A planetary-rover laboratory needs a ground-test copy of a rock-sampling arm, so that its operators can rehearse drilling, sieving and handing over samples before they command the vehicle. The product is a five-axis arm. Its turning tool head carries a drill, a scoop and sieve unit, and three dummy masses for instruments. The buyer is the integrator that fits the arm to this laboratory's rover or test fixture.

The host supplies power, motor drivers and controls. Its upright panel has six M8 threads in two columns 86 mm apart, with rows at 0, 57 and 142 mm, and two 10 mm pin holes on the centre line at 0 and 158 mm.

The arm works in rock dust and in a cold chamber at −40 °C. It must hold its pose when power fails. Each of the five devices must reach the same spot. For transport the arm folds and its head locks above the mount until an electrical command frees it. Cameras must be able to track every link.

This is a premium product: correct behaviour counts for more than price. The maker is a small precision-engineering firm with machining, grinding, sheet work and welding, and with suppliers for castings, mouldings, gears, composites, heat treatment and coatings.

| Need | Target |
|---|---|
| Volume | 2 a year |
| Reach, first axis to tool head's axis | at least 1.7 m |
| Tool head with devices | 33 kg, in Earth gravity |
| Whole arm | at most 125 kg |
| Speed of each joint | at least 2.5°/s |
| Press on ground rock | 300 N |
| Step in the rock under the drill's footing | 20 mm |
| Drilled hole | at most 18 mm wide, at least 45 mm deep |
| Sample | grains under 150 µm, in portions of 50 to 100 mm³ |
| Supply | 28 V |
| Lines from the host | 920 |

# The design

**What 33 kg at the end of the arm asks**

Gravity decides this arm. I take link lengths of 170, 820, 780 and 158 mm, which reach 1,928 mm. The two long links are nearly equal, so the folded arm brings its head back over the shoulder.

My mass estimates are 16 kg for the upper arm, 19 for the forearm and 10 for the wrist. The head's centre lies about 0.3 m from the wrist axis. Stretched level, the elevation joint carries (16 × 0.41 + 19 × 1.17 + 10 × 1.68 + 33 × 1.90) × 9.81 = 1,060 N m. The elbow carries about 500 N m and the wrist about 105. Pressing down on rock relieves the elevation joint, by 300 N × 1.85 m = 555 N m with both links level and the drill pointing down.

**Links that fold past each other**

With both links in one plane, an elbow folded 165° from straight would make two 76 mm tubes overlap within 290 mm of the joint. I set the upper arm 200 mm to one side of the forearm, so the elbow turns 330°. The price is some twist in the tubes.

The tubes are titanium grade 2, 76 mm across with a 4 mm wall. At the turned ends 1,060 N m gives 1,060,000 / 14,300 mm³ = 74 MPa. Aluminium tubes in titanium fittings would shrink about 0.07 mm more across the joint at −40 °C and pull on a bond 0.08 mm thick. The tubes are therefore bonded and screwed into titanium sockets. Grade 5 is kept for the fittings of the three large joints and for the sieve's flexure.

**Two actuators for five joints**

A motor with 100:1 gearing would need about 15 N m to give 1,180. That means a heavy motor, which heats while it holds. I use one 0.21 N m motor everywhere, with far more gearing:

- **Large (azimuth, elevation, elbow):** 8,500:1, so 0.21 × 8,500 × 0.66 = 1,180 N m rated. With 7,500:1 it would be 1,040, which is 20 short of the elevation joint's load. The drivers limit the peak to 1,200 N m, at 2.6°/s.
- **Small (wrist, turret):** 4,600:1, limited by the drivers to 175 N m rated and 260 peak, at 5.4°/s.

Large units at the wrist and turret too would add about 3.6 kg each and bring the elevation load to some 1,180 N m, which leaves that joint nothing in hand.

A bought gearhead drives two planetary stages of 5.67:1 and 4:1, which share one ring gear cut into the housing wall. At peak the large gearhead gives about 56 N m of its 60. Each large output planet puts 1,200 / (4 × 0.028) = 10.7 kN on its pin, so the pins are held at both ends. The tooth sees 5,360 / (30 × 1 × 0.35) = 510 MPa, hence case-hardened planets and suns.

The output bearings also carry the link. The outstretched arm tilts the azimuth joint with about 1,200 N m. Two tandem pairs, back to back, act over 74 mm, which makes 16 kN against a static rating of 32.

A spring-applied brake of 0.4 N m sits on each rotor. Through 8,500:1 that is 3,400 N m before losses, so the arm stays up without power.

**Stops that survive a runaway**

A steel collar pinned to each output shaft meets one or two blocks on the bearing retainer. The elevation joint turns 150°, which leaves room for two lugs and two blocks, so its 2,260 N m acts as a pure couple. The elbow's 330° leaves room for one 16° lug. It takes 1,700 N m at about 860 MPa, so that lug is induction-hardened. The blow comes on top and is to be worked out before release.

The turret also turns 330° on one lug, from −180° to 150°. With the head reaching outward, the camera dummy points straight down at 148°; a range that ended at 135° would stop it 13° short.

**920 lines through five joints**

A round bundle of 920 wires, each 1 mm thick, would be about 35 mm across, and the middle of each joint is full of gears. I use eight flat cables in a stack of 63 × 5 mm. At each joint the stack lies as a loose spiral in a drum, 215 mm across on the large joints and 178 on the small.

The stack may wind down to a 46 mm radius. The elbow's 2.0 m then makes 5.4 turns, and I estimate that its range needs about 5. The turret's 1.3 m makes 3.8, and its end at 150° needs 3.7. With so little over, a trial spiral must be wound before the cable is ordered. Along the two tubes the stack lies on saddles under sheet covers. Short round leads run from joint plugs to motor, brake, encoders and heaters. All drivers stay in the host.

**Mounting and locking**

The base is a milled 7075 bracket that carries a titanium output bracket. These shrink differently in the cold, by about 0.08 mm between the joint's pins, so slots in the titanium leave webs that flex. With the arm out sideways, the two panel pins share 1,200 N m over 158 mm: 7.6 kN each, or 97 MPa. Two side struts stiffen the bracket, but only as far as their M6 screws grip.

For transport I could clamp the head with a separate drive. Instead the turret joint does the work. The head comes down between three posts, and its last 40° of turn slide three hooks into catches. A latch held by a 5 mm pin stops it turning back. A solenoid draws the pin and a spring opens the latch.

**Drilling on uneven rock**

Two stabilisers take the 300 N, 150 each. Fixed ones would leave one in the air, so a rocker joins them and lets each move 12 mm either way. The drill slides in two bronze bushes on a 2 mm ball screw: 0.15 N m × 2π / 0.002 m × 0.9 = 420 N. A load cell lets the drivers hold the bit at 150 N, so half the preload stays on the stabilisers.

The feed travels 100 mm. The bit starts 46 mm behind the stabilisers' tips and ends 54 mm beyond them. Its flute lifts powder into the chuck. With the drill drawn back, a tube leads the powder to a 150 µm sieve and a metering drum, whose pocket is 5.5 mm across and 3 deep, or about 70 mm³.

The sieve unit shakes at 54 Hz on two titanium blades 2.5 mm thick, below an estimated resonance near 65 Hz.

**Making two a year**

No mould or die pays at this volume. Nearly all pieces are milled, turned or laser-cut from stock. Gears are hobbed or broached, and the actuators' output bearing seats are ground. Motors, gearheads, brakes, bearings, connectors and cables are bought. The pin holes of output shafts, carriers and spool hubs are reamed through their mating pieces, which then stay a set.

**Assembly and service**

Each actuator is built and closed on the bench, then slid into its barrel and bolted. Stop collar, drum, hub and spiral follow. The spiral's outer end is spliced before the drum's disc goes on, and its inner end outside the disc afterwards. The arm is joined from base to turret, then the drill, sieve unit and dummies are fitted. An actuator comes out whole, but only after the link on its output and its spool are taken off, which means opening the cable's splices. The bit changes with the chuck's pawl swung aside.

**Check against the brief**

| Target | Verdict |
|---|---|
| 2 a year | met, no tooling |
| Reach 1.7 m | met, 1.93 m |
| 33 kg in Earth gravity | not shown yet: 1,060 N m at full reach against 1,180 rated. The upper arm, forearm and wrist make 447 N m of it with 45 kg; if the pieces' 11 kg over the mass budget all lay there, spread alike, the load would be 1,060 + 447 × 11 / 45 = 1,170 N m; all in the wrist, they would make it 1,060 + 11 × 1.68 × 9.81 = 1,240. It is to be summed again from weighed pieces before release; above 1,180 the links must be lightened |
| Mass 125 kg | budget 100 kg; pieces add up to about 111; to be weighed |
| 2.5°/s | met, 5.4 at wrist and turret; the large joints' 2.6 takes 0.21 N m × 386 rad/s = 81 W of the motor's 100. The elevation joint's 2.6 is to be timed at full reach |
| 300 N on ground rock | met: with both links level, the press takes 555 N m off the elevation joint's load of 1,060, and 300 × 0.25 = 75 off the wrist's 105; the arm's weight supplies it |
| 20 mm step | met, 24 mm |
| Hole | met on level rock, 16 mm wide, 54 deep; over the low side of a 20 mm step 54 + 2 − 10 = 46, as the stabilisers give 2 mm. That leaves 1 mm, to be tried on stepped rock; if it falls short, the feed must lengthen |
| Sample | met by mesh and pocket; flow of powder to be tested |
| 28 V, 920 lines | the bulkhead connector has 920 ways; the stack needs 920 / 8 = 115 lines a cable, 0.55 mm apart, which its maker has yet to confirm. 28 V is met for motors, brakes and heaters; the sensors also need 5 V, and the resolvers 7 V at 10 kHz, from the host; can the buyer's controls supply both? |
| Host panel | met: holes in columns 86 mm apart, rows at 0, 57 and 142; 10 mm pins at 0 and 158 |
| Five devices at one spot | met by angle: with the head reaching outward, brush, drill, scoop, spectrometer and camera point straight down at −161, −90, 0, 30 and 148°, all within the turret's −180 to 150°; clearances to be tested |
| Holding without power | met: the brakes hold 3,400 N m against 1,060, and at the wrist 1,840 against 105 |
| Locked transport | to be tested |
| Dust, −40 °C | seals and heaters fitted; to be tested |
| Camera tracking | each moving link has at least one of the 16 sighting discs; to be tested. The short link between wrist and turret has only the one on the end of the turret's motor cover. The accelerometer there sits on the cover's side, close to its flange; further back it could strike the hole in the base bracket that takes the stowed motor |
| Price | not costed |

Weak spots:

- The elevation joint has only 120 N m in hand at full reach, and that on estimated masses. This stays open until the pieces are weighed; the joint should rest there on its brake.
- The arm cannot press upward with 300 N when stretched out.
- The sieve's drive frequency must be trimmed to the real resonance.
- Reamed sets cannot be swapped singly, and changing an actuator means soldering cable.

design.py (build123d, millimetres) builds the pieces and their assembly, and ends with product, the parts list, where each made piece names the folder of its shop programs. Its other words: bodies: what moves as one, the first standing still; joins: how the copies of a body hold; joints: a tree, each at 0 in the pose drawn; stops: copies that meet at the end of a range; loops: pins that close a linkage; couples: gears, screws, belts and cables; followers: pushed along until they touch; springs: their two ends; cables: drawn only; order: each copy with the way it comes from, and how far; show: about six seconds of the product at work; stands: false if it is held, hung or bolted down; mounted: what a wall, door or bench holds; part_of: the larger machine; yearly: how many are made in a year; spec: the ratings, loads, sizes and flows of such a product; drives: what moves each axis; tools: tool points with their payload; tolerances: datums, sizes and fits that matter, by piece. Part 1 of 6:

FILE: design.py
"""Five-axis rover sampling arm, engineering model, with drill, sieve unit and three dummy masses on its turret."""

import math
from collections import defaultdict
from functools import cache
from types import SimpleNamespace as Sizes

from build123d import *


# ---------------------------------------------------------------- axes and links
SHOULDER_HEIGHT = 196  # elevation axis above the azimuth motor's end
AZIMUTH_RISE = 14
SHOULDER_OFFSET, UPPER_ARM, FOREARM, WRIST_OFFSET = 170, 820, 780, 158
TURRET_DIP = 22
TURNED = {"azimuth": -90, "elevation": 90, "elbow": 90, "wrist": 90 + TURRET_DIP, "turret": 0}  # each output's angle in its housing, as drawn
RANGES = {"azimuth": (-105, 105), "elevation": (-15, 135), "elbow": (-75, 255), "wrist": (-124, 106), "turret": (-180, 150)}  # the wrist stops before the turret meets the forearm
TUBE_R, TUBE_WALL = 38.1, 4
TUBE_END, TUBE_LANDS = 37.8, (41, 84)  # each end is turned true and left bare for its bond; the far one also takes a collar
SOCKET_R, SOCKET_DEPTH, SOCKET_PITCH = 41, 40, 18
SOCKET_SCREWS = 8  # in each of two staggered rows
KNUCKLE_RISE, KNUCKLE_FLOOR, KNUCKLE_SEAT, BOSS = 46, 13, 48, 5
UPPER_SADDLES = [126 + 93 * k for k in range(6)]
FORE_SADDLES = [205 + 78 * k for k in range(6)]
UPPER_BRIDGE, UPPER_COLLAR, FORE_COLLAR = 680, 709, 658
SADDLE_HOLE, SADDLE_WIDTH = 36, 10
TARGET_R, TARGET_HOLE, TARGET_PAD = 22, 17, 43
ACCELEROMETERS = (78, 94, 112, 66)  # along the motor covers: two at the wrist, one at the elbow, one at the turret, which stays above the base bracket's hole when stowed
LEAD_LOOP = Sizes(r=70, turns=2, pitch=14, x=-350, y=138, z=-675)  # the test leads' slack beside the shoulder bracket, from the elbow

# ---------------------------------------------------------------- shop standards
EASE = 0.4  # chamfer on turned edges
PRESS, SLIP, BOND, RING_FIT = 0.01, 0.015, 0.04, 0.003  # on the radius; the last for a ball bearing's ring
PITCH = {2.5: 0.45, 3: 0.5, 4: 0.7, 5: 0.8, 6: 1, 8: 1.25}
CLEAR = {2.5: 2.9, 3: 3.4, 4: 4.5, 5: 5.5, 6: 6.6, 8: 9}
HEAD = {2.5: 4.5, 3: 5.5, 4: 7, 5: 8.5, 6: 10, 8: 13}  # ISO 4762
KEY = {2.5: 2, 3: 2.5, 4: 3, 5: 4, 6: 5, 8: 6}
DRILL_POINT = math.tan(math.radians(20))
REAM_STOCK = 0.2

# ---------------------------------------------------------------- flat cable and spools
RIBBON_W, RIBBON_T, RIBBON_LIFT, RIBBON_TURN, RIBBON_BEND = 63, 5, 46, 41.5, 15
DRUM_WIDTH, DRUM_FLOOR, DRUM_WALL, DISC_T, RIM_T, SPOOL_RACE = 75, 4, 2, 3.5, 3, 8
DISC_RIBS, DISC_RECESS, RIM_GAP = 8, 1.2, 0.6
COIL_INNER = 62.5
BOSS_WALL, HUB_FLANGE_T, RIM_SKIRT, RIM_SCREWS = 2.5, 5, 5, 4
SPLICE = 32.3  # from a spool's axis along its link, to where its tail is spliced
DRUM_BOSS, DRUM_LIP, STANDOFF_PILOT, STANDOFF_SEAT = 7, 1.5, 6.5, 3
GUIDE_T, GUIDE_REACH, INNER_FOOT, OUTER_FOOT = 1.5, 9, 20, 40

# ---------------------------------------------------------------- actuators; z runs from the output toward the motor, 0 in the link's plane
SEAT, EAR = -49, 6
FLANGE_PINS = (105, 255)
PLUG_HOLE, PLUG_BODY = 22.86, (7, 37, 5)  # micro-D shell of 100 ways, MIL-DTL-83513; its rear body
PLUG_WELL, PLUG_WAY, PLUG_WAY_Z, FEED_D = 26, 5.5, 28, 4  # the window behind a barrel's plug, and the way in for its feed
RESOLVER_W, RESOLVER_PORT, RESOLVER_SOCKET, RESOLVER_PLUG, RESOLVER_PLUG_R = 14, 9.5, 2.5, 14, 4
GROMMET_D, GROMMET_LENGTH = 11, 5  # lets the resolver's plug find its socket, 0.7 off in any direction
FEED_SLEEVE = 25  # lines a feed's way from end to end
GROMMET_GRIP = 0.03  # a grommet is so much tighter than its lead and its hole
RESOLVER_KEY = Sizes(d=2, length=6, proud=2.2)
HEATER_T, HEATER_STEP = 0.3, 0.4  # the gear housing is turned down under its heater, so that both pass the barrel
POST_SCREW_AT, POST_PIN_AT, POST_PIN = 26, 35, 14  # in the output carrier's posts, the radii in modules
BOLT_RING_T = 3
RING_TEETH = 84
OUTPUT_STAGE = Sizes(sun=28, planet=28, planets=4, cap=6)
INPUT_STAGE = Sizes(sun=18, planet=33, planets=3, cap=4)
BACKLASH, FLOAT = 0.06, 0.3  # taken off each tooth; beside each planet
CARRIER_T, COVER_T, SPIGOT, COVER_BLEND = 8, 6, 3, 5
FLANGE_BOLTS, COVER_SCREWS, HUB_PLACES = 12, 8, 12
BLOCK_AT, BLOCK_ANGLE, FOOT_ANGLE, OVERTRAVEL = 195, 12, 18, 1  # hard stops
LUG_ANGLES = {"azimuth": 32, "elevation": 16, "elbow": 16, "wrist": 32, "turret": 16}  # the elevation's, elbow's and turret's ranges leave no more than 16
GEARHEAD_R, GEARHEAD_PILOT, GEARHEAD_HOLES = 28, 16, 22
MOTOR_R, MOTOR_FLAT, MOTOR_PILOT, STATOR_R, TIE_R = 25, 21.5, 11, 19, 22
FRONT_RACE, STATOR_AT, REAR_RACE, SHIELD_AT, BRAKE_AT, ENCODER_AT, MOTOR_END = 1.5, 9, 35, 38, 45, 63, 75
ENCODER_HOLES = [(0, 15), (0, -15)]
SEAT_688, WAVE_GAP = 8 + SLIP, 0.5  # a 688 ball bearing's outer ring slides into its seat; room for a wave washer


def actuator_sizes(**given):
    """Adds the stations along the axis that follow from the given widths."""
    s = Sizes(**given)
    s.resolver = (s.race_front + s.rows * s.race_w, s.race_front + s.rows * s.race_w + RESOLVER_W)
    s.race_back = s.resolver[1] + s.rows * s.race_w
    s.front = s.race_front - 1
    s.retainer_face = s.front - s.retainer_t
    s.nut_face = s.race_front - s.nut_t
    s.thread_r, s.seal_r = s.shaft_r - 0.5, s.shaft_r - 1.5
    s.plate_face = s.race_back + s.plate_t
    s.cap_at = s.plate_face + s.wide + 2 * FLOAT
    s.carrier_at = s.cap_at + OUTPUT_STAGE.cap + 1.4
    s.input_cap_at = s.carrier_at + CARRIER_T + s.narrow + 2 * FLOAT
    s.back = s.input_cap_at + INPUT_STAGE.cap + 0.4 + SPIGOT
    s.gearhead_at = s.back + COVER_T
    s.motor_at = s.gearhead_at + s.gearhead
    s.carrier_r = (RING_TEETH / 2 - 2) * s.module
    s.hub_at = s.out - s.collar_t
    s.nose, s.stop_r = s.nut_face - s.seal_w - 2, s.nose_r + 4.5
    s.drum_face = s.hub_at - s.drum_gap
    s.disc_face = s.drum_face - DRUM_WIDTH + RIM_T
    s.link_plane = s.disc_face - KNUCKLE_RISE
    s.hub_flange_r, s.skirt_r = s.core_r + 10, s.drum_r - DRUM_WALL - RIM_SKIRT
    s.tail_r = s.body_r - HEATER_STEP
    return s


# Large: the motor's rated 0.21 N m, times 8500, at 66 % through five stages, gives 1180 N m. The drivers' current limit sets both peaks, and the small one's rating.
LARGE = actuator_sizes(
    name="Large", ratio=8500, rated=1180, peak=1200, speed=2.6,
    body_r=51.5, flange_r=62.5, bolt=5, bolt_r=57.5, bolt_length=25, retainer_t=8.5, nose_r=48, out=-72, collar_t=8, drum_gap=2, flange_t=8,
    shaft_r=37.5, race_r=47.5, race_w=10, rows=2, race_front=-57, nut_t=6, seal_w=6, relief_r=44,
    module=1, plate_t=6, wide=30, narrow=14, pin=12, pin_lengths=(45, 26), post_pin=6, post_screw=4, sun_hex=21, drive_hex=9, flange_pin=24, gearhead=56,
    cover_screw=4, cover_screw_r=48, cover_screw_length=16, cover=[(44, 88), (36.5, 96), (36.5, 158), (27.5, 158), (27.5, 210)],
    barrel_r=54.5, barrel_top=41, neck_half=41, neck_x=70, neck_bore=30, ear_r=68, ears=[22.5 * k for k in range(2, 15)],
    hub_r=40, core_r=35, hub_bolt=8, hub_bolt_r=27, hub_bolt_length=110, hub_thread=17, pilot_r=18, dowel=8, dowels=4, drum_r=107.5, exit_r=82.5, turns=3, bulge=19, standoff_screw=45)
SMALL = actuator_sizes(
    name="Small", ratio=4600, rated=175, peak=260, speed=5.4,
    body_r=41, flange_r=50, bolt=4, bolt_r=46, bolt_length=16, retainer_t=4, nose_r=38, out=-68, collar_t=4, drum_gap=1, flange_t=7,
    shaft_r=27.5, race_r=36, race_w=9, rows=1, race_front=-54, nut_t=6, seal_w=5, relief_r=35,
    module=0.8, plate_t=8, wide=24, narrow=12, pin=8, pin_lengths=(40, 24), post_pin=4, post_screw=3, sun_hex=15, drive_hex=7, flange_pin=16, gearhead=46,
    cover_screw=3, cover_screw_r=38, cover_screw_length=16, cover=[(34, 108), (27.5, 108), (27.5, 180)],
    barrel_r=43.5, barrel_top=30, neck_half=43.5, neck_x=60, neck_bore=26, ear_r=68, ears=[45, 135, 225, 315],
    hub_r=30, core_r=30, hub_bolt=5, hub_bolt_r=19, hub_bolt_length=100, hub_thread=15, pilot_r=13, dowel=4, dowels=2, drum_r=89, exit_r=74, turns=2, bulge=0, standoff_screw=35)

# ---------------------------------------------------------------- base; z from the azimuth actuator's middle, x toward the arm
PANEL_X, NOSE_X, BRACKET_HALF, BRACKET_WALL, END_WALL, NOSE_WALL = -300, -112, 73, 12, 12, 28
BRACKET_FOOT, BRACKET_FLOOR, BRACKET_NOSE, BRACKET_TOP = 62, 160, 200, 265
PANEL_HOLES = [(y, z) for y in (-43, 43) for z in (78, 135, 220)]
PANEL_PINS = [(0, 78), (0, 236)]  # shear pins into the host
NOSE_HOLES, NOSE_PINS = [(y, 191) for y in (-42, -14, 14, 42)], [(-44, 172), (44, 172)]
STRUT_TOP, STRUT_FOOT, STRUT_T = (-98, 178), (-293, 98), 8
STOW_AT, STOW_HEIGHT, STOW_HEADING = (-191, -12), 265, 240  # the stowed turret's origin and the way its drill points: azimuth -90, elevation 72, elbow 250, wrist 66, turret -60
BEAM_T, BEAM_HALF, BEAM_HOLES = 14, 172, [(-286, y) for y in (-32, -12, 12, 32)]
POST_TOP, POST_HOLE, POST_FOOT, POST_T = 350, 44, 10, 36
FRONT_POST_X, REAR_POSTS = -50, [(-270, STOW_AT[1] + y) for y in (-118, 118)]
CATCH_HOLES, CATCH_H = [(0, -12), (0, 12)], 24
CATCH_CORNER = 15  # clears the drum of a turret that comes down 8 mm off its place
CATCH_PINS, ROLLER_R, WINDOW_H, BRIDGE_T, HOOK_PLAY = [(0, -38), (0, 38)], 6, 22, 6, 0.3
LATCH_AT, LATCH_SWING, LATCH_TRAVEL, LATCH_HUB, JAW_X = (0, -26), -50, 50, 17, 2
LATCH_PIN, LATCH_GROOVE, CLAW_R, CLAW_W, CLAW_SPAN = (12, 20), 9, 36, 6, (112, 170)  # stop pin's radius and angle; the claw's angles when shut
LOCK_R, LOCK_PLAY, LATCH_POST_R, LATCH_ANCHOR, SPRING_POST_R, LATCH_T = 30, 0.25, 40, (34, -8), 2.5, 20
PULLER = Sizes(r=12, length=40, hole=15.5, pin=5, stroke=6.5)
LATCH_SPRING = Sizes(wire=1, outer=8, coils=24, free=38, height=26)  # 8 N and 0.2 N m when open, 33 N and 0.6 N m when shut
SHOULDER_SCREW = Sizes(d=8, length=16, thread=6, thread_length=11, head=13, head_h=5.5)  # ISO 7379
BULKHEAD_HOLES, BASE_RIBBON_Y = [(-293, 158), (-293, 240)], 90

# ---------------------------------------------------------------- turret; x along the drill, z along the turret's axis
PLATE_R, PLATE_FLAT, PLATE_SCREW_R, FRAME_AT, DECK = 90, 73, 76, 170, 178
DRILL_Y, DRILL_Z = 12, 250
DRILL_HALF_L, DRILL_HALF_W, DRILL_TOP, DRILL_BORE = 110, 62, 305, 50
DRILL_FEET = [(x, DRILL_Y + y) for x in (-88, 100) for y in (-55, 55)]
DRILL_END_HOLES = [(y, z) for y in (-46, 46) for z in (-44, 44)]
QUILL_R, QUILL_BORE, QUILL_FRONT, QUILL_BACK, CHUCK_SCREW_R = 46, 39, 150, -210, 43  # the tail fills the rear bush at full feed
SCRAPER_W, TRUSS_DEPTH, BREATHER_AT = 5, 9, (0, 13)
FEED_Z, FEED_TRAVEL, FEED_LEAD, FEED_BACK, FEED_TOP, LUG_AT = 326, 100, 2, -85, 352, -46
FEED_SCREWS = [(x, DRILL_Y + y) for x in (-60, 0, 60) for y in (-54, 54)]
LUG_SCREWS = [LUG_AT + 17, LUG_AT + 27]
NUT_HOLE, FEED_MOTOR_HOLE, LOAD_CELL_W, CELL_LEAD, FEED_LEAD_WAY = 14, 24, 6, (8.5, 0), (23, -16.5)
FEED_TARGET, FEED_SIDE_TARGET, FEED_SIDE_HOLES = (15, DRILL_Y), (-30, 328.5), [(x, z) for x in (14, 26) for z in (318, 328, 338)]
HOOD_SCREWS, HOOD_TARGET = [(-98, DRILL_Y + y) for y in (-41, 41)], (-141, DRILL_Y)
SPINDLE_TEETH, PINION_TEETH, MOTOR_PLATE_AT, GEARS_AT, SPINDLE_RACES = 34, 17, 95, 107, (124, 139)
PINION_RACE, PINION_PILOT, PLATE_DOWEL = (5, 16, 5), 12, (27, 0)  # a 625 bearing carries the far end of the pinion's shaft
SPINDLE_BACK, SPINDLE_NOSE, SPINDLE_THREAD, BIT_HEX, BIT_FLOAT = 102, 160, 17, 8.9, 4
PAWL_AT, PAWL_Z, PAWL_SWING, CHUCK_MOTOR_HOLE, CHUCK_MOTOR_LENGTH = (-27, 0), (168, 173.7), 30, 11, 60
INSERT = Sizes(width=16, thickness=4, seat=252, gripped=6, point=130, relief=20)
BIT_BACK, BIT_HEAD, BIT_TIP, HAMMER_GAP = 141, 249, 263, 3
FLUTE = Sizes(r=6.3, lead=6, width=3, core=4.3, start=170, turns=12, reliefs=[(PAWL_Z[0] - BIT_FLOAT, 174), (240, BIT_HEAD)])
SLEEVE_R, SLEEVE, CHUCK_NOSE, CHUCK_FLOOR = 7.5, (177, 246), 198, 188
SLEEVE_EYE = Plane((0, SLEEVE_R, SLEEVE[1] - 7), z_dir=(0, 1, 0))
BACKSTOP_R, PAWL_PLAY, PAWL_HUB = 13, 0.1, 6
PORT_AT, PORT_ANGLE, TRANSFER_SPAN = 162, 30, (51, 134)  # the powder's way out of the chuck; the span from the drill's axis
STABILISER_Y, STABILISER_TIP, YOKE_T, YOKE_BOSS = 74, 309, 8, 40
STABILISER_BACK, STABILISER_TRAVEL, GUIDE_BORE, STABILISER_SLEEVE, SLEEVE_COLLAR = 158, 2, 18, (56, 190), 13
ROCKER_AT, ROCKER_T, ROCKER_FORK, ROCKER_TRAVEL = 137, 10, 55, 12  # the rocker lets one stabiliser advance as far as the other retreats
PRONGS = [(y, 46) for y in (-30, 30)]
SIEVE_AT, SIEVE_FLOOR, SIEVE_TOP = 270, 8, 340
SIEVE_OUTLINE = [(-50, 115), (186, 115), (186, 186), (121, 186), (121, 202), (105, 218), (-50, 218)]
SIEVE_CHAMBERS = [(-40, 30, 125, 208), (36, 84, 125, 208), (92, 176, 125, 174)]  # x from, to; y from, to
LID_SCREWS = [(-44, 121), (-44, 212), (33, 120), (33, 213), (88, 120), (88, 212), (180, 121), (180, 180)]
LID_T, LID_TARGET, RIB_DEPTH = 5, (145, 150), 1.5
VIBRATOR_AT, VIBRATOR_SCREW_R = (140, 238), 33
KNOCKER_AT, SCOOP_AT, PORTIONER_AT = (-42, 252), (68, 268), (103, 193)
GEARMOTOR_HOLE, GEARMOTOR_SHAFT, BUSH_LENGTH = 20.5, 22, 24
FLEXURE_X, FLEXURE_Y = (-12, 78), (130, 180)
FLEXURE_SCREWS = [(x, y) for x in (12, 54) for y in (140, 170)]
FLEXURE_TIES = [(x, DECK + 18) for x in (6, 26, 46)]  # into the drill body's side
SHAKE_HZ = 54
CAGE_T, TAPPED_SHEET = 2, 3
MAIN_CAGE, SIDE_CAGE = (105, 229, -172, -76), (195, 240, 102, 198)
CAGE_SCREWS = [(113, -88), (113, -124), (113, -160), (207, 113), (226, 113)]
SMALL_CAGES = [((36, -146), 0), ((-178, -78), -90), ((-178, 102), -90)]  # middle, turn
SMALL_CAGE_HOLES = [(-9, 45), (9, 45)]
MAIN_BANK, SIDE_BANK, CAGE_TARGET, CAGE_FRONT_TARGET = (178, -125), (216, 151), (215, 153), (150, 222)
MAIN_BANK_HOLES, SMALL_BANK_AT, SMALL_BANK_HOLES = [(-28, 5), (28, 5), (-7, -23), (-7, 27)], (0, -8), [(-8, 2), (8, 2)]
SIDE_BANK_HOLES = [(CAGE_TARGET[0] - SIDE_BANK[0], CAGE_TARGET[1] - SIDE_BANK[1] + y) for y in (-TARGET_HOLE, TARGET_HOLE)]
SHIELD_HOLES = [(-160, 218), (-88, 218)]
PEDESTAL_H, PEDESTAL_HOLE = 37, 20
DUMMIES = {"Brush dummy": ((84, -150), -71), "Camera dummy": ((-78, -140), -122), "Spectrometer cradle": ((-100, 165), 120)}  # foot, heading


# ================================================================ drawing aids
def polar(r, angle):
    return (r * math.cos(math.radians(angle)), r * math.sin(math.radians(angle)))


def circle_of(r, count, start=0):
    return [polar(r, start + 360 * k / count) for k in range(count)]


def level(z, facing=1):
    """The plane at height z; it keeps x, and keeps y too if it faces up."""
    return Plane((0, 0, z), x_dir=(1, 0, 0), z_dir=(0, 0, facing))


def sense(corners):
    return 1 if sum(a.cross(b).Z for a, b in zip(corners, corners[1:] + corners[:1])) > 0 else -1


def eased(points, by=EASE):
    """A turned section (r, z) with every square outside corner chamfered."""
    corners = [Vector(*p) for p in points]
    way, out = sense(corners), []
    for a, b, c in zip(corners[-1:] + corners[:-1], corners, corners[1:] + corners[:1]):
        come, go = (b - a).normalized(), (c - b).normalized()
        cut = min(by, 0.4 * (b - a).length, 0.4 * (c - b).length)
        out += [b - come * cut, b + go * cut] if b.X > 0 and come.cross(go).Z * way > 0.99 else [b]
    return [(round(p.X, 3), round(p.Y, 3)) for p in out]


def ring_section(inner, outer, z0, z1, by=EASE):
    return eased([(inner, z0), (outer, z0), (outer, z1), (inner, z1)], by)


def outline(points, radius=0):
    """A polygon as a face, with rounded corners if a radius is given."""
    corners = [Vector(*p) for p in points]
    face = Face(Wire.make_polygon(corners[::sense(corners)]))
    return face.fillet_2d(radius, face.vertices()) if radius else face


def panel(x0, x1, y0, y1, radius=0):
    return outline([(x0, y0), (x1, y0), (x1, y1), (x0, y1)], radius)


def disc(r, at=(0, 0)):
    return Face(Wire.make_circle(r, Plane((*at, 0))))


def blended(sketch, radius):
    """The outline with its inside corners rounded for the cutter."""
    face = sketch.faces()[0]
    leaving = [(e @ t, (e % t) * (1 - 2 * t)) for e in face.outer_wire().edges() for t in (0, 1)]
    between = [(v, sum((way for at, way in leaving if (at - Vector(v)).length < 1e-4), Vector())) for v in face.outer_wire().vertices()]
    hollow = [v for v, way in between if way.length > 0.03 and not face.is_inside(Vector(v) + way.normalized() * 0.1)]
    return face.fillet_2d(radius, hollow) if hollow else face


def spin(section, mode=Mode.ADD, at=Location()):
    """Revolves a section about z: its corners (r, z), or its face."""
    add(at * Solid.revolve(Plane.XZ * (section if isinstance(section, Face) else outline(section)), 360, Axis.Z), mode=mode)


def pad(face, z0, z1, mode=Mode.ADD, plane=Plane.XY):
    """Extrudes a face from z0 to z1 along the plane's normal."""
    extrude([plane.offset(z0) * f for part in (face if isinstance(face, list) else [face]) for f in part.faces()], amount=z1 - z0, dir=plane.z_dir, mode=mode)


def pocket(face, z0, z1, plane=Plane.XY):
    pad(face, z0, z1, Mode.SUBTRACT, plane)


def sink(plane, points, section):
    tool = Solid.revolve(Plane.XZ * outline(section), 360, Axis.Z)
    add([plane.location * Pos(*p) * tool for p in points], mode=Mode.SUBTRACT)


def drill(plane, points, d, depth):
    """Plain holes from a plane into the work."""
    sink(plane, points, [(0, 0), (d / 2, 0), (d / 2, -depth), (0, -depth)])


def blind(plane, points, d, depth, core, beyond):
    sink(plane, points, [(0, 0), (d / 2, 0), (d / 2, -depth), (core / 2, -depth), (core / 2, -depth - beyond), (0, -depth - beyond - core / 2 * DRILL_POINT)])


def tap(plane, points, d, depth):
    """Blind threads, drilled three pitches deeper."""
    blind(plane, points, d, depth, d - PITCH[d], 3 * PITCH[d])


def ream(plane, points, d, depth):
    blind(plane, points, d, depth, round(d - REAM_STOCK, 1), 1.5)


def countersink(plane, points, d, depth):
    """Clearance holes for ISO 10642 screws."""
    head, r = 1.12 * d, CLEAR[d] / 2
    sink(plane, points, [(0, 0), (head, 0), (r, r - head), (r, -depth), (0, -depth)])


def lead_in(plane, r, at=(0, 0), by=0.5):
    sink(plane, [at], [(0, 0), (r + by, 0), (r, -by), (0, -by)])


def hexagon(across):
    return outline(circle_of(across / math.sqrt(3), 6))


def gear_flanks(module, teeth, inner=False):
    """For each tooth, the points of its two involute flanks; a tooth lies on +x. With inner: the gaps of a ring gear."""
    pitch, pressure = module * teeth / 2, math.radians(20)
    base, thick = pitch * math.cos(pressure), math.pi * module / 2 + (BACKLASH if inner else -BACKLASH)
    root, tip = (pitch - module, pitch + 1.25 * module) if inner else (pitch - 1.25 * module, pitch + module)
    involute = lambda a: math.tan(a) - a
    half = lambda r: math.degrees(thick / 2 / pitch + involute(pressure) - involute(math.acos(min(base / r, 1))))
    radii = ([root] if root < base else []) + [max(root, base), (max(root, base) + tip) / 2, tip]
    return [[[polar(r, 360 * k / teeth + side * half(r)) for r in radii[::-side]] for side in (-1, 1)] for k in range(teeth)]


def gear_face(module, teeth, inner=False):
    flanks, edges = gear_flanks(module, teeth, inner), []
    for (rise, fall), (following, _) in zip(flanks, flanks[1:] + flanks[:1]):
        edges += [Edge.make_line(*rise[:2])] * (len(rise) > 3) + [Edge.make_three_point_arc(*rise[-3:]), Edge.make_line(rise[-1], fall[0])]
        edges += [Edge.make_three_point_arc(*fall[:3])] + [Edge.make_line(*fall[-2:])] * (len(fall) > 3) + [Edge.make_line(fall[-1], following[0])]
    return Face(Wire(edges))


def cut_teeth(module, teeth, z0, z1):
    pocket(disc(module * (teeth / 2 + 3)).cut(gear_face(module, teeth)), z0, z1)


def band(points, width, radius):
    """A strip of even width along a polyline with rounded corners."""
    with BuildSketch() as strip:
        with BuildLine():
            FilletPolyline(*points, radius=radius) if len(points) > 2 else Line(*points)
        trace(line_width=width)
    return strip.sketch


def arc_band(centre, r, width, start, end):
    """A strip with round ends along an arc."""
    spot = lambda radius, angle: Vector(*centre) + Vector(*polar(radius, angle))
    cap = lambda angle, way: spot(r, angle) + Vector(*polar(width / 2, angle + 90 * way))
    near, far, middle = r - width / 2, r + width / 2, (start + end) / 2
    return Face(Wire([Edge.make_three_point_arc(*points) for points in (
        (spot(far, start), spot(far, middle), spot(far, end)), (spot(far, end), cap(end, 1), spot(near, end)),
        (spot(near, end), spot(near, middle), spot(near, start)), (spot(near, start), cap(start, -1), spot(far, start)))]))


def bays(area, centre, count, rib, radius):
    """Pockets in an area, between ribs that radiate from a centre."""
    half = 180 / count
    wedge = Pos(rib / 2 / math.sin(math.radians(half)), 0) * outline([(0, 0), polar(300, -half), polar(300, half)])
    faces = [area.intersect(Pos(*centre) * Rot(0, 0, half * (2 * k + 1)) * wedge).faces()[0] for k in range(count)]
    return [face.fillet_2d(radius, face.vertices()) for face in faces]


def fold(blank):
    """Builds a sheet piece: its base lies on z = 0, and each flange (point on the bend, heading, span, face) is folded up square at a radius of one thickness."""
    t = blank.thickness
    pad(blank.base, 0, t)
    for at, heading, (y0, y1), face in blank.flanges:
        edge = Pos(*at) * Rot(0, 0, heading)
        add(edge * Solid.revolve(Plane.YZ * panel(y0, y1, 0, t), 90, Axis((0, 0, 2 * t), (0, -1, 0))))
        pad(face, 0, t, plane=Plane(edge * Plane((2 * t, 0, 2 * t), x_dir=(0, 0, 1), z_dir=(-1, 0, 0)).location))


def pierced(face, *openings):
    return face.cut(*openings).faces()[0]


def windows(x0, x1, y0, y1, across, along, web, radius=2):
    """A grid of rectangular openings with webs between them."""
    w, h = (x1 - x0 + web) / across, (y1 - y0 + web) / along
    return [panel(x0 + i * w, x0 + (i + 1) * w - web, y0 + k * h, y0 + (k + 1) * h - web, radius) for i in range(across) for k in range(along)]


def lightened(corners, web, radius):
    """The opening inside a triangle of ribs."""
    a, b, c = [Vector(*p) for p in corners]
    sides = [(b - c).length, (c - a).length, (a - b).length]
    middle = (a * sides[0] + b * sides[1] + c * sides[2]) / sum(sides)
    shrink = 1 - web / 2 / (abs((b - a).cross(c - a).Z) / sum(sides))
    return outline([tuple(middle + (p - middle) * shrink)[:2] for p in (a, b, c)], radius)


FRONT = Plane((0, 0, 0), x_dir=(1, 0, 0), z_dir=(0, -1, 0))  # sketches in (x, z)
END = Plane.YZ  # sketches in (y, z)


def facing(plane, at, way):
    """A plane parallel to FRONT or END that faces either way; the sketch's first coordinate stays, its second turns over with the plane."""
    return Plane(plane.z_dir * at, x_dir=plane.x_dir, z_dir=plane.z_dir * way)


def around(centre, points):
    return [(centre[0] + x, centre[1] + y) for x, y in points]


def flipped(points):
    return [(a, -b) for a, b in points]


# ================================================================ actuator pieces, in two sizes
def flange_holes(s):
    return circle_of(s.bolt_r, FLANGE_BOLTS)


def cover_holes(s):
    return circle_of(s.cover_screw_r, COVER_SCREWS, 22.5)


def hub_holes(s):
    """Of the hub's evenly spaced places, every third is kept for a shear pin."""
    return [p for k, p in enumerate(circle_of(s.hub_bolt_r, HUB_PLACES)) if k % 3]


def dowel_holes(s):
    return circle_of(s.hub_bolt_r, s.dowels)


def flange_pins(s):
    return [polar(s.bolt_r, angle) for angle in FLANGE_PINS]


def orbit(s, stage):
    return s.module * (stage.sun + stage.planet) / 2


def pin_holes(s, stage):
    return circle_of(orbit(s, stage), stage.planets)


def post_holes(s, at):
    return circle_of(at * s.module, OUTPUT_STAGE.planets, 45)


def gear_room(s, teeth):
    return s.module * (teeth / 2 + 1) + 1


def ring_housing_section(s):
    tips, r, seat = s.module * (RING_TEETH / 2 - 1), s.body_r - SLIP, s.race_r - RING_FIT
    return eased([(seat, s.front), (s.flange_r, s.front), (s.flange_r, SEAT), (r + 0.6, SEAT), (r, SEAT + 0.6), (r, s.barrel_top), (s.tail_r, s.barrel_top + 1), (s.tail_r, s.back), (s.relief_r, s.back),
                  (s.relief_r, s.back - SPIGOT - 1), (tips, s.back - SPIGOT - 1), (tips, s.plate_face), (s.relief_r, s.plate_face), (s.relief_r, s.race_back), (seat, s.race_back)])


def resolver_port(s, r):
    """Where the resolver is plugged in, opposite the link, once the actuator is in its barrel."""
    return Plane((-r, 0, sum(s.resolver) / 2 + 2), z_dir=(-1, 0, 0))


def resolver_key(s, r):
    """The pin that clocks the resolver's stator, a quarter turn from the port."""
    return Plane((0, r, sum(s.resolver) / 2), z_dir=(0, 1, 0))


def ring_housing(s):
    """Bearing seats in front, the ring gear of both stages behind; only its teeth are hardened."""
    with BuildPart() as p:
        spin(ring_housing_section(s))
        pocket(gear_face(s.module, RING_TEETH, inner=True), s.plate_face - 1, s.back)
        drill(level(SEAT), flange_holes(s), CLEAR[s.bolt], SEAT - s.front)
        drill(level(SEAT), flange_pins(s), s.bolt + 2 * SLIP, SEAT - s.front)
        tap(level(s.back), cover_holes(s), s.cover_screw, 9)
        drill(resolver_port(s, s.body_r), [(0, 0)], RESOLVER_PORT, 8)
        drill(resolver_key(s, s.body_r), [(0, 0)], RESOLVER_KEY.d - 2 * PRESS, 8)
    return p.part


def sector(r, middle, angle):
    return disc(r).intersect(outline([(0, 0), polar(2 * r, middle - angle / 2), polar(2 * r, middle + angle / 2)])).faces()[0]


def retainer_section(s):
    seat, room, tip = s.seal_r + s.seal_w, s.race_r - 3, s.hub_at + 0.5
    return eased([(seat - 3, s.nose), (s.stop_r, s.nose), (s.stop_r, tip), (s.flange_r, tip), (s.flange_r, s.front), (s.race_r - SLIP, s.front), (s.race_r - SLIP, s.race_front),
                  (room, s.race_front), (room, s.nut_face - 1), (seat, s.nut_face - 1), (seat, s.nose + 1), (seat - 3, s.nose + 1)])


def retainer(s, blocks=1):
    """Clamps the outer bearing rings with its spigot, which is lapped to fit; carries the lip seal and the stop blocks, each on a foot between two bolts. The flange's pins clock it."""
    around_it, sectors = disc(s.flange_r + 5), lambda angle: [sector(s.flange_r + 1, BLOCK_AT + 360 * k / blocks, angle) for k in range(blocks)]
    with BuildPart() as p:
        spin(retainer_section(s))
        pocket(around_it.cut(disc(s.nose_r), *sectors(BLOCK_ANGLE)), s.hub_at, s.nose)
        pocket(around_it.cut(blended(disc(s.nose_r).fuse(*sectors(FOOT_ANGLE)).clean(), 4.3)), s.nose, s.retainer_face)
        drill(level(s.front), flange_holes(s), CLEAR[s.bolt], s.retainer_t)
        drill(level(s.front), flange_pins(s), s.bolt + 2 * SLIP, s.retainer_t)
    return p.part


def output_shaft_section(s):
    race, web, room = s.plate_face - 5, s.plate_face - pin_depth(s) - 6, gear_room(s, OUTPUT_STAGE.sun)  # seat of a 6800 bearing
    return eased([(0, web), (s.pilot_r, web), (s.pilot_r, s.out), (s.seal_r - 0.8, s.out), (s.seal_r, s.out + 2), (s.seal_r, s.nut_face - 0.5), (s.thread_r, s.nut_face - 0.5), (s.thread_r, s.race_front + 2),
                  (s.shaft_r + RING_FIT, s.race_front + 2), (s.shaft_r + RING_FIT, s.race_back), (s.carrier_r, s.race_back), (s.carrier_r, s.cap_at), (room, s.cap_at), (room, s.plate_face),
                  (9.5 - PRESS / 2, s.plate_face), (9.5 - PRESS / 2, race), (8, race), (8, race - 1), (0, race - 1)])


def pin_depth(s):
    return s.pin_lengths[0] - (s.cap_at + OUTPUT_STAGE.cap - s.plate_face)


def output_shaft(s):
    """The joint's shaft and the output stage's carrier in one. Four posts stand between the planets and hold the cap; a web closes the gearbox."""
    with BuildPart() as p:
        spin(output_shaft_section(s))
        pocket([disc(gear_room(s, OUTPUT_STAGE.planet), at) for at in pin_holes(s, OUTPUT_STAGE)], s.plate_face, s.cap_at)
        ream(level(s.plate_face), pin_holes(s, OUTPUT_STAGE), s.pin - 2 * PRESS, pin_depth(s) + 0.6)
        ream(level(s.cap_at), post_holes(s, POST_PIN_AT), s.post_pin - 2 * PRESS, POST_PIN - OUTPUT_STAGE.cap + 0.5)
        tap(level(s.cap_at), post_holes(s, POST_SCREW_AT), s.post_screw, 8)
        tap(level(s.out, -1), hub_holes(s), s.hub_bolt, s.hub_thread)
        ream(level(s.out, -1), dowel_holes(s), s.dowel - 2 * PRESS, 8.5)
    return p.part


def preload_nut_section(s):
    return ring_section(s.thread_r, s.shaft_r + 4, s.nut_face, s.race_front)


def preload_nut(s):
    with BuildPart() as p:
        spin(preload_nut_section(s))
        for angle in (45, 135, 225, 315):  # slots for a pin spanner
            pocket(Rot(0, 0, angle) * panel(s.shaft_r - 3, s.shaft_r + 7, -2.5, 2.5), s.nut_face, s.nut_face + 1.5)
    return p.part


def planet_width(s, stage):
    return s.wide if stage is OUTPUT_STAGE else s.narrow


def planet_section(s, stage):
    return ring_section(s.pin / 2 + 2 - PRESS, s.module * (stage.planet / 2 + 1), 0, planet_width(s, stage), 0.3)


def planet(s, stage):
    with BuildPart() as p:
        spin(planet_section(s, stage))
        cut_teeth(s.module, stage.planet, 0, planet_width(s, stage))
    return p.part


def output_sun_section(s):
    tip, stub, teeth = s.module * (OUTPUT_STAGE.sun / 2 + 1), s.sun_hex * 0.6, s.plate_face + FLOAT
    return eased([(0, s.plate_face - 5), (5 - SLIP, s.plate_face - 5), (5 - SLIP, s.plate_face), (6.2, s.plate_face), (6.2, teeth), (tip, teeth), (tip, s.carrier_at), (stub, s.carrier_at),
                  (stub, s.carrier_at + CARRIER_T), (0, s.carrier_at + CARRIER_T)], 0.3)


def output_sun(s):
    """Slides into a pilot bearing, with retaining compound; its hexagon is pressed into the input carrier."""
    with BuildPart() as p:
        spin(output_sun_section(s))
        cut_teeth(s.module, OUTPUT_STAGE.sun, s.plate_face, s.carrier_at)
        pocket(disc(s.sun_hex).cut(hexagon(s.sun_hex + 2 * PRESS)), s.carrier_at, s.carrier_at + CARRIER_T)
    return p.part


def input_sun_section(s):
    return ring_section(s.drive_hex / 2, s.module * (INPUT_STAGE.sun / 2 + 1), s.carrier_at + CARRIER_T + FLOAT, s.back - SPIGOT - 0.1, 0.3)


def input_sun(s):
    """Floats on the gearhead's hexagon."""
    with BuildPart() as p:
        spin(input_sun_section(s))
        cut_teeth(s.module, INPUT_STAGE.sun, s.carrier_at, s.back)
        pocket(hexagon(s.drive_hex + 0.15), s.carrier_at, s.back)
    return p.part


def carrier_cap_section(s, stage):
    return ring_section(gear_room(s, stage.sun), s.carrier_r, 0, stage.cap)


def carrier_cap(s, stage):
    """Holds the far ends of the planet pins; the output stage's is doweled and screwed to the shaft's posts, and takes half the torque."""
    with BuildPart() as p:
        spin(carrier_cap_section(s, stage))
        drill(level(stage.cap), pin_holes(s, stage), s.pin - 2 * PRESS, stage.cap)
        if stage is OUTPUT_STAGE:
            drill(level(stage.cap), post_holes(s, POST_PIN_AT), s.post_pin - 2 * PRESS, stage.cap)
            countersink(level(stage.cap), post_holes(s, POST_SCREW_AT), s.post_screw, stage.cap)
    return p.part


def input_carrier_section(s):
    return ring_section(s.sun_hex / 2 - 0.1, s.carrier_r, s.carrier_at, s.carrier_at + CARRIER_T)


def input_carrier(s):
    with BuildPart() as p:
        spin(input_carrier_section(s))
        pocket(hexagon(s.sun_hex), s.carrier_at, s.carrier_at + CARRIER_T)
        drill(level(s.carrier_at + CARRIER_T), pin_holes(s, INPUT_STAGE), s.pin - 2 * PRESS, CARRIER_T)
    return p.part


def input_cover_section(s):
    inside, bore = s.back - SPIGOT, GEARHEAD_PILOT + SLIP
    return eased([(bore, inside), (s.relief_r - SLIP, inside), (s.relief_r - SLIP, s.back), (s.body_r - 0.1, s.back), (s.body_r - 0.1, s.gearhead_at), (bore, s.gearhead_at)])


def input_cover(s):
    """Closes the gear housing and carries the gearhead."""
    with BuildPart() as p:
        spin(input_cover_section(s))
        drill(level(s.gearhead_at), cover_holes(s), CLEAR[s.cover_screw], COVER_T)
        drill(level(s.gearhead_at), circle_of(GEARHEAD_HOLES, 4), CLEAR[4], COVER_T + SPIGOT)
        drill(level(s.back - SPIGOT, -1), circle_of(GEARHEAD_HOLES, 4), 8, 4.5)
    return p.part


def motor_cover_section(s):
    """Each shoulder is rounded, outside and in."""
    wall, first, end, r, z = 1.5, s.cover[0][0], s.cover[-1][1], s.body_r - 0.1, s.gearhead_at
    flange = [(first - wall, z + EASE), (first - wall + EASE, z), (r - EASE, z), (r, z + EASE), (r, z + 3 - EASE), (r - EASE, z + 3), (first, z + 3)]
    inside = [(x - wall, y - 2) for x, y in s.cover]
    face = outline(flange + s.cover + [(0, end), (0, end - 2)] + inside[::-1])
    for shoulders, radius in ((s.cover[::2], COVER_BLEND), (inside[::2], COVER_BLEND - wall)):
        face = face.fillet_2d(radius, [v for v in face.vertices() if (round(v.X, 2), round(v.Y, 2)) in shoulders])
    return face


def motor_cover(s):
    with BuildPart() as p:
        spin(motor_cover_section(s))
        drill(level(s.gearhead_at + 3), cover_holes(s), CLEAR[s.cover_screw], 3)
        pocket(panel(20, s.body_r + 5, -5, 5), s.gearhead_at, s.gearhead_at + 20)  # way in for the leads
    return p.part


def stop_lugs(axis):
    short, (low, high) = (BLOCK_ANGLE + LUG_ANGLES[axis]) / 2 + OVERTRAVEL, RANGES[axis]
    return sorted({(BLOCK_AT - TURNED[axis] + angle) % 360 for angle in (-short - high, short - low)})


def stop_collar(s, axis):
    """Pinned between shaft and hub; its lugs meet the retainer's blocks just past each end of this axis's range."""
    with BuildPart() as p:
        pad(blended(disc(s.stop_r - 2.5).fuse(*[sector(s.flange_r, angle, LUG_ANGLES[axis]) for angle in stop_lugs(axis)]).clean(), 2), s.hub_at, s.out)
        drill(level(s.out), [(0, 0)], 2 * s.pilot_r + 0.5, s.collar_t)
        drill(level(s.out), hub_holes(s), CLEAR[s.hub_bolt], s.collar_t)
        drill(level(s.out), dowel_holes(s), s.dowel + 2 * SLIP, s.collar_t)
    return p.part


def bolt_ring_blank():
    """One washer for a large hub's eight bolts, whose heads would sink into titanium."""
    s = LARGE
    return Sizes(thickness=BOLT_RING_T, base=pierced(disc(s.hub_bolt_r + 8), disc(s.hub_bolt_r - 8), *[disc(CLEAR[s.hub_bolt] / 2, p) for p in hub_holes(s)]), flanges=[])


# ================================================================ motor pieces, the same in all five joints; z from the gearhead's back
TIE_HOLES = circle_of(TIE_R, 4, 45)
LEAD_PORT = Plane((MOTOR_FLAT, 0, 29.5), z_dir=(1, 0, 0))


def lead_flat(z0, z1):
    pocket(panel(MOTOR_FLAT, 30, -20, 20), z0, z1)


def motor_housing_section():
    race = FRONT_RACE + 5
    return eased([(6.5, -2), (MOTOR_PILOT - SLIP, -2), (MOTOR_PILOT - SLIP, 0), (MOTOR_R, 0), (MOTOR_R, SHIELD_AT), (STATOR_R + BOND, SHIELD_AT), (STATOR_R + BOND, STATOR_AT), (17, STATOR_AT),
                  (17, race), (SEAT_688, race), (SEAT_688, FRONT_RACE), (6.5, FRONT_RACE)])


@cache
def make_motor_housing():
    with BuildPart() as p:
        spin(motor_housing_section())
        lead_flat(0, SHIELD_AT)
        drill(level(SHIELD_AT), TIE_HOLES, CLEAR[3], SHIELD_AT)
        drill(LEAD_PORT, [(0, 0)], 8.5, 4)
    return p.part


def motor_shield_section():
    return eased([(SEAT_688, REAR_RACE), (STATOR_R + 0.02, REAR_RACE), (STATOR_R + 0.02, SHIELD_AT), (MOTOR_R, SHIELD_AT), (MOTOR_R, BRAKE_AT), (6.5, BRAKE_AT), (6.5, REAR_RACE + 5 + WAVE_GAP), (SEAT_688, REAR_RACE + 5 + WAVE_GAP)])


@cache
def make_motor_shield():
    with BuildPart() as p:
        spin(motor_shield_section())
        lead_flat(SHIELD_AT, BRAKE_AT)
        drill(level(BRAKE_AT), TIE_HOLES, CLEAR[3], BRAKE_AT - SHIELD_AT)
    return p.part


def rotor_shaft_section():
    steps = [(3, -12), (4 + RING_FIT, 0), (5, FRONT_RACE + 5), (6, STATOR_AT - 1), (5 - BOND, STATOR_AT + 1), (4 + RING_FIT, REAR_RACE), (3.5, REAR_RACE + 6), (2.5, BRAKE_AT + 10), (0, MOTOR_END - 5)]
    return eased([(0, -12)] + [(r, z) for (r, z0), (_, z1) in zip(steps, steps[1:]) for z in (z0, z1)] + [steps[-1]], 0.3)


@cache
def make_rotor_shaft():
    with BuildPart() as p:
        spin(rotor_shaft_section())
        pocket(panel(2.5, 5, -4, 4), -12, -2)  # drives the gearhead
        pocket(panel(3, 5, -4, 4), BRAKE_AT + 1, BRAKE_AT + 10)  # drives the brake disc
    return p.part


# ================================================================ spool pieces, in two sizes
def ribbon_slot(r):
    return panel(-RIBBON_W / 2 - 2, RIBBON_W / 2 + 2, r - 1, r + RIBBON_T + 1, 3.2)


def standoff_holes(s):
    return circle_of(s.ear_r, 4, 45)


def outer_guide_holes(s):
    return [(x, s.exit_r + RIBBON_T - GUIDE_REACH) for x in (-OUTER_FOOT, OUTER_FOOT)]


INNER_GUIDE_HOLES = [(x, RIBBON_LIFT + RIBBON_T + GUIDE_REACH) for x in (-INNER_FOOT, INNER_FOOT)]


def drum_seat(s):
    """The span of the spool bearing or hub seal, against the drum's lip."""
    return s.drum_face - DRUM_LIP - SPOOL_RACE, s.drum_face - DRUM_LIP


def disc_screws(s):
    return circle_of(s.hub_flange_r - 5, 4, 45)


def rim_screws(s, r):
    """Planes of the radial screws that hold the rim seal in the drum's mouth."""
    z = s.disc_face + (DISC_T - RIM_T) / 2
    return [Plane((*polar(r, angle), z), z_dir=(*polar(1, angle), 0)) for angle in range(45, 360, 360 // RIM_SCREWS)]


def drum_section(s):
    mouth, wall, seat, boss, (collar, lip) = s.drum_face - DRUM_WIDTH, s.drum_r - DRUM_WALL, s.core_r + SPOOL_RACE + BOND / 2, s.drum_face + DRUM_BOSS, drum_seat(s)
    return eased([(seat - 1.5, s.drum_face), (s.ear_r - 4.5, s.drum_face), (s.ear_r - 4.5, boss), (s.ear_r + 4.5, boss), (s.ear_r + 4.5, s.drum_face), (s.drum_r, s.drum_face), (s.drum_r, mouth), (wall + 0.5, mouth),
                  (wall + 0.5, s.disc_face + DISC_T), (wall, s.disc_face + DISC_T), (wall, collar), (seat, collar), (seat, lip), (seat - 1.5, lip)])


def drum(s):
    """Centred on its barrel by the standoffs' pilots. The boss round its bearing stays inside the flat cable's innermost turn."""
    floor, boss = s.drum_face - DRUM_FLOOR, level(s.drum_face + DRUM_BOSS)
    with BuildPart() as p:
        spin(drum_section(s))
        pocket(pierced(disc(s.drum_r - DRUM_WALL), disc(s.core_r + SPOOL_RACE + BOSS_WALL)), drum_seat(s)[0], floor)
        pocket(ribbon_slot(s.exit_r), floor, s.drum_face)
        drill(boss, standoff_holes(s), 4, DRUM_BOSS + DRUM_FLOOR)
        ream(boss, standoff_holes(s), STANDOFF_PILOT + PRESS, STANDOFF_SEAT)
        drill(level(s.drum_face), outer_guide_holes(s), 3, DRUM_FLOOR)
        drill_radial(rim_screws(s, s.drum_r), CLEAR[3], 3)
    return p.part


def spool_hub_section(s):
    """Pilots into the output shaft; the link pilots into its other end, and the disc is screwed to its flange."""
    bore, step, r = s.pilot_r - 3, s.disc_face + DISC_T, s.core_r - BOND / 2
    return eased([(bore, s.out + 3), (s.pilot_r - SLIP, s.out + 3), (s.pilot_r - SLIP, s.hub_at), (r, s.hub_at), (r, step + HUB_FLANGE_T), (s.hub_flange_r, step + HUB_FLANGE_T), (s.hub_flange_r, step),
                  (s.hub_r - 4, step), (s.hub_r - 4, s.disc_face), (s.pilot_r, s.disc_face), (s.pilot_r, s.hub_at - 6), (bore, s.hub_at - 6)])


def spool_hub(s):
    with BuildPart() as p:
        spin(spool_hub_section(s))
        drill(level(s.hub_at), hub_holes(s), CLEAR[s.hub_bolt], s.hub_at - s.disc_face)
        ream(level(s.hub_at), dowel_holes(s), s.dowel + 2 * SLIP, 9)
        ream(level(s.disc_face, -1), dowel_holes(s), s.dowel - 2 * PRESS, 8.5)
        drill(level(s.disc_face + DISC_T, -1), disc_screws(s), 3, HUB_FLANGE_T)
    return p.part


def spool_disc(s):
    """Closes the drum and turns with the output; ribbed outside."""
    near, far, step = s.hub_flange_r + 1, s.drum_r - 12, 360 / DISC_RIBS
    wedge = outline([(0, 0), polar(2 * far, -step / 2), polar(2 * far, step / 2)]).moved(Pos(4, 0))
    bay = pierced(disc(far), disc(near)).intersect(wedge).faces()[0]
    with BuildPart() as p:
        pad(disc(s.skirt_r - RIM_GAP), 0, DISC_T)
        pocket([Rot(0, 0, 90 + step * (k + 0.5)) * bay.fillet_2d(4.5, bay.vertices()) for k in range(1, DISC_RIBS - 1)], 0, DISC_RECESS)
        drill(level(DISC_T), [(0, 0)], 2 * (s.hub_r - 4) + 0.4, DISC_T)
        pocket(ribbon_slot(RIBBON_LIFT), 0, DISC_T)
        drill(level(DISC_T), INNER_GUIDE_HOLES, 3, DISC_T)
        countersink(level(0, -1), disc_screws(s), 3, DISC_T)
    return p.part


def rim_seal_section(s):
    lip, outside, mouth, gap, end = s.drum_r - 10, s.drum_r - DRUM_WALL + 0.5 - 2 * BOND, s.drum_face - DRUM_WIDTH, s.disc_face - RIM_GAP, s.disc_face + DISC_T
    return eased([(lip, mouth), (outside, mouth), (outside, end), (s.skirt_r, end), (s.skirt_r, gap), (lip, gap)])

def rim_seal(s):
    """Wraps the disc's edge as a labyrinth."""
    with BuildPart() as p:
        spin(rim_seal_section(s))
        drill_radial(rim_screws(s, s.drum_r), 3, DRUM_WALL + RIM_SKIRT + 0.3)
    return p.part


def hub_seal_section(s):
    return ring_section(s.core_r + 0.2, s.core_r + SPOOL_RACE - BOND, *drum_seat(s))


def hub_seal(s):
    with BuildPart() as p:
        spin(hub_seal_section(s))
    return p.part


def standoff_section(s):
    bore, pilot, foot, length = CLEAR[4] / 2, STANDOFF_PILOT / 2 - PRESS, s.drum_face + DRUM_BOSS, STANDOFF_SEAT - 0.3
    return eased([(bore, foot - length), (pilot, foot - length), (pilot, foot), (4.5, foot), (4.5, SEAT), (pilot, SEAT), (pilot, SEAT + length), (bore, SEAT + length)], 0.3)


def standoff(s):
    with BuildPart() as p:
        spin(standoff_section(s))
    return p.part


def lattice_fan(centre, hand):
    """A quarter disc over the flat cable's turn, with three windows."""
    r = RIBBON_TURN + RIBBON_W / 2
    spot = lambda radius, angle: (hand * (centre[0] + polar(radius, angle)[0]), centre[1] + polar(radius, angle)[1])
    fan = disc(r, spot(0, 0)).intersect(outline([spot(0, 0), spot(2 * r, 90), spot(2 * r, 180)])).faces()[0]
    return fan, [lightened([spot(9, 135), spot(r - 4, a), spot(r - 4, a + 26)], 4, 2) for a in (96, 122, 148)]


def inner_guide_blank(hand):
    """Stands on the spool disc; y runs away from the disc."""
    edge, half = 2 * GUIDE_T, 28
    fan, openings = lattice_fan((RIBBON_TURN, edge), hand)
    foot = pierced(panel(0, 11, -half, half), *[disc(CLEAR[3] / 2, (GUIDE_REACH - edge, x)) for x, _ in INNER_GUIDE_HOLES])
    return Sizes(thickness=GUIDE_T, base=pierced(fan, *openings), flanges=[((0, edge), -90, (-half, half), foot)])


def outer_guide_blank(s, hand):
    """Stands on the drum's floor by two tabs; y runs away from the drum."""
    edge, turn = 2 * GUIDE_T, -s.drum_face - RIBBON_TURN
    fan, openings = lattice_fan((RIBBON_TURN, turn), hand)
    left, right = -hand * RIBBON_W / 2, hand * RIBBON_TURN
    base = fan.fuse(panel(left, right, edge, turn), panel(-OUTER_FOOT - 6, OUTER_FOOT + 6, edge, edge + 8)).clean()
    openings += [lightened([(left + 3 * hand, edge + 6), (x, y), (right - 3 * hand, turn + 3)], 5, 2) for x, y in ((left + 3 * hand, turn + 3), (right - 3 * hand, edge + 6))]
    tab = pierced(panel(0, 12, -6, 6), disc(CLEAR[3] / 2, (GUIDE_REACH - GUIDE_T, 0)))
    return Sizes(thickness=GUIDE_T, base=pierced(base, *openings), flanges=[((x, edge), -90, (-6, 6), tab) for x in (-OUTER_FOOT, OUTER_FOOT)])


def sheet_piece(blank):
    with BuildPart() as p:
        fold(blank)
    return p.part


# ================================================================ links
def socket_screws(mouth, inward, r):
    """Planes of the radial screws of a tube joint along x."""
    return [Plane((mouth + inward * (11 + row * SOCKET_PITCH), *polar(r, angle)), x_dir=(1, 0, 0), z_dir=(0, *polar(1, angle)))
            for row in (0, 1) for angle in [360 / SOCKET_SCREWS * (k + row / 2 + 0.25) for k in range(SOCKET_SCREWS)]]


def drill_radial(planes, d, depth):
    add([Solid.make_cylinder(d / 2, depth + 1, Plane(plane.origin + plane.z_dir, z_dir=-plane.z_dir)) for plane in planes], mode=Mode.SUBTRACT)


def tube_socket(seat):
    """Adds the bore in which a link tube is bonded and screwed."""
    mouth = seat + SOCKET_DEPTH
    drill(END.offset(mouth), [(0, 0)], 2 * (TUBE_END + 2 * BOND), SOCKET_DEPTH)
    lead_in(END.offset(mouth), TUBE_END + 2 * BOND)
    drill_radial(socket_screws(mouth, -1, SOCKET_R), CLEAR[4], 5)


def barrel_flange(s):
    """The scalloped flange of a barrel; its ears carry the drum."""
    ears = [Rot(0, 0, angle) * part for angle in s.ears for part in (disc(EAR, (s.ear_r, 0)), panel(s.flange_r - 4, s.ear_r, -EAR, EAR))]
    x, y = polar(s.ear_r, 45)
    return blended(disc(s.flange_r).fuse(*ears, panel(x - EAR, x + EAR, -y, y), panel(0, s.neck_x, -s.neck_half, s.neck_half)).clean(), 3.5)


def barrel_side(s, length):
    """A barrel with its neck toward +x, seen along the axis."""
    return blended(disc(s.barrel_r).fuse(panel(0, length, -s.neck_half, s.neck_half)).clean(), 11)


def barrel_holes(s, at=Location()):
    seat = Plane(at * level(SEAT, -1).location)
    in_neck = lambda p: p[0] > 1 and abs(p[1]) < s.neck_half
    drill(seat, [(0, 0)], 2 * s.body_r, s.barrel_top - SEAT)
    lead_in(seat, s.body_r, by=0.8)
    tap(seat, [p for p in flange_holes(s) if in_neck(p)], s.bolt, 12)
    drill(seat, [p for p in flange_holes(s) if not in_neck(p)], s.bolt, s.flange_t)
    drill(seat, flange_pins(s), s.bolt - 2 * PRESS, s.flange_t)
    drill(seat, [polar(s.ear_r, angle) for angle in s.ears], CLEAR[4], s.flange_t)
    ream(seat, standoff_holes(s), STANDOFF_PILOT + PRESS, STANDOFF_SEAT)
    drill(Plane(at * resolver_port(s, s.barrel_r).location), [(0, 0)], GROMMET_D, 6)


def plug_holes(s):
    return [(s.neck_x - 7, y) for y in (-PLUG_HOLE, PLUG_HOLE)]


def plug_cutout():
    """Passes the rear body of a joint plug."""
    across, along = PLUG_BODY[0] / 2 + 1, PLUG_BODY[1] / 2 + 1
    return panel(-across, across, -along, along, 3.2)


def plug_way(s):
    return Plane((plug_holes(s)[0][0], s.neck_half, PLUG_WAY_Z), z_dir=(0, 1, 0))


def barrel_fitting(s):
    """Holds an actuator square to a link tube."""
    with BuildPart() as p:
        pad(barrel_side(s, s.neck_x), SEAT, SOCKET_R)
        pad(barrel_flange(s), SEAT, SEAT + s.flange_t)
        if s.barrel_top < SOCKET_R:
            pocket(panel(-s.barrel_r - 1, s.barrel_r + 2, -s.barrel_r - 1, s.barrel_r + 1), s.barrel_top, SOCKET_R)
        pad(disc(SOCKET_R - 0.02), s.neck_x, s.neck_x + SOCKET_DEPTH, plane=END)
        tube_socket(s.neck_x)
        pocket(disc(s.neck_bore), 0, s.neck_x, END)
        barrel_holes(s)
        tap(level(SOCKET_R), plug_holes(s), 3, 6)
        pocket(Pos(plug_holes(s)[0][0], 0) * plug_cutout(), SOCKET_R - PLUG_WELL, SOCKET_R)
        drill(plug_way(s), [(0, 0)], PLUG_WAY, s.neck_half - 15)
    return p.part


def link_foot(s, top, room_r):
    """Adds the boss, pilot and holes by which a piece is bolted to a spool hub; the piece lies toward -z of z = 0."""
    spin([(0, -BOSS), (s.hub_r, -BOSS), (s.hub_r, 0), (s.pilot_r - SLIP, 0), (s.pilot_r - SLIP, 2.5), (s.pilot_r - SLIP - 0.5, 3), (0, 3)])
    pocket(disc(room_r), -top, -KNUCKLE_FLOOR)
    drill(level(3), [(0, 0)], 2 * s.pilot_r - 8, KNUCKLE_FLOOR + 3)
    drill(level(0), hub_holes(s), CLEAR[s.hub_bolt], KNUCKLE_FLOOR)
    drill(level(0), dowel_holes(s), s.dowel + 2 * SLIP, KNUCKLE_FLOOR)


KNUCKLE_AXIS = Plane((0, 0, -KNUCKLE_RISE), x_dir=(0, 1, 0), z_dir=(1, 0, 0))
WRIST_SPIGOT = WRIST_OFFSET - SMALL.neck_x


def knuckle(s, r, length):
    """Adds a mitred elbow from a spool hub to a tube along x, its outer corner cut open for the bolts."""
    pad(disc(r).fuse(panel(0, r, -r, r)).clean(), -KNUCKLE_RISE - r, -BOSS)
    pad(disc(r).fuse(panel(-r, r, 0, KNUCKLE_RISE)).clean(), -r, r, Mode.INTERSECT, KNUCKLE_AXIS)
    pad(disc(r - 0.02), r, length, plane=KNUCKLE_AXIS)
    pocket(outline([(-60, 58 - KNUCKLE_RISE), (58, -60 - KNUCKLE_RISE), (-60, -60 - KNUCKLE_RISE)]), -50, 50, FRONT)
    link_foot(s, KNUCKLE_RISE + r, r - 4.5)
    pocket(disc(31), 0, length, KNUCKLE_AXIS)


@cache
def make_upper_arm_knuckle():
    mouth = KNUCKLE_SEAT + SOCKET_DEPTH
    with BuildPart() as p:
        knuckle(LARGE, SOCKET_R, mouth)
        pad(pierced(disc(SOCKET_R + 4).intersect(panel(-50, 50, -50, SOCKET_R)).faces()[0], disc(TUBE_R)), SOCKET_R, KNUCKLE_SEAT - 1, plane=KNUCKLE_AXIS)
        drill(KNUCKLE_AXIS.offset(mouth), [(0, 0)], 2 * (TUBE_END + 2 * BOND), SOCKET_DEPTH)
        lead_in(KNUCKLE_AXIS.offset(mouth), TUBE_END + 2 * BOND)
        drill_radial(knuckle_screws(), CLEAR[4], 5)
    return p.part


def lowered(planes):
    return [Plane(plane.origin - Vector(0, 0, KNUCKLE_RISE), x_dir=plane.x_dir, z_dir=plane.z_dir) for plane in planes]


def knuckle_screws():
    return lowered(socket_screws(KNUCKLE_SEAT + SOCKET_DEPTH, -1, SOCKET_R))


def meeting(planes, place, r):
    """The screw planes of a socket at place, seen on the tube of radius r that it holds."""
    return [Plane(place * plane.location).offset(r - SOCKET_R) for plane in planes]


def barrel_screws(s):
    return socket_screws(s.neck_x + SOCKET_DEPTH, -1, SOCKET_R)


TURRET_ON_KNUCKLE = Plane((WRIST_OFFSET, 0, -KNUCKLE_RISE), x_dir=(-1, 0, 0), z_dir=(0, -1, 0)).location


def wrist_knuckle_screws():
    return meeting(barrel_screws(SMALL), TURRET_ON_KNUCKLE, TUBE_END)
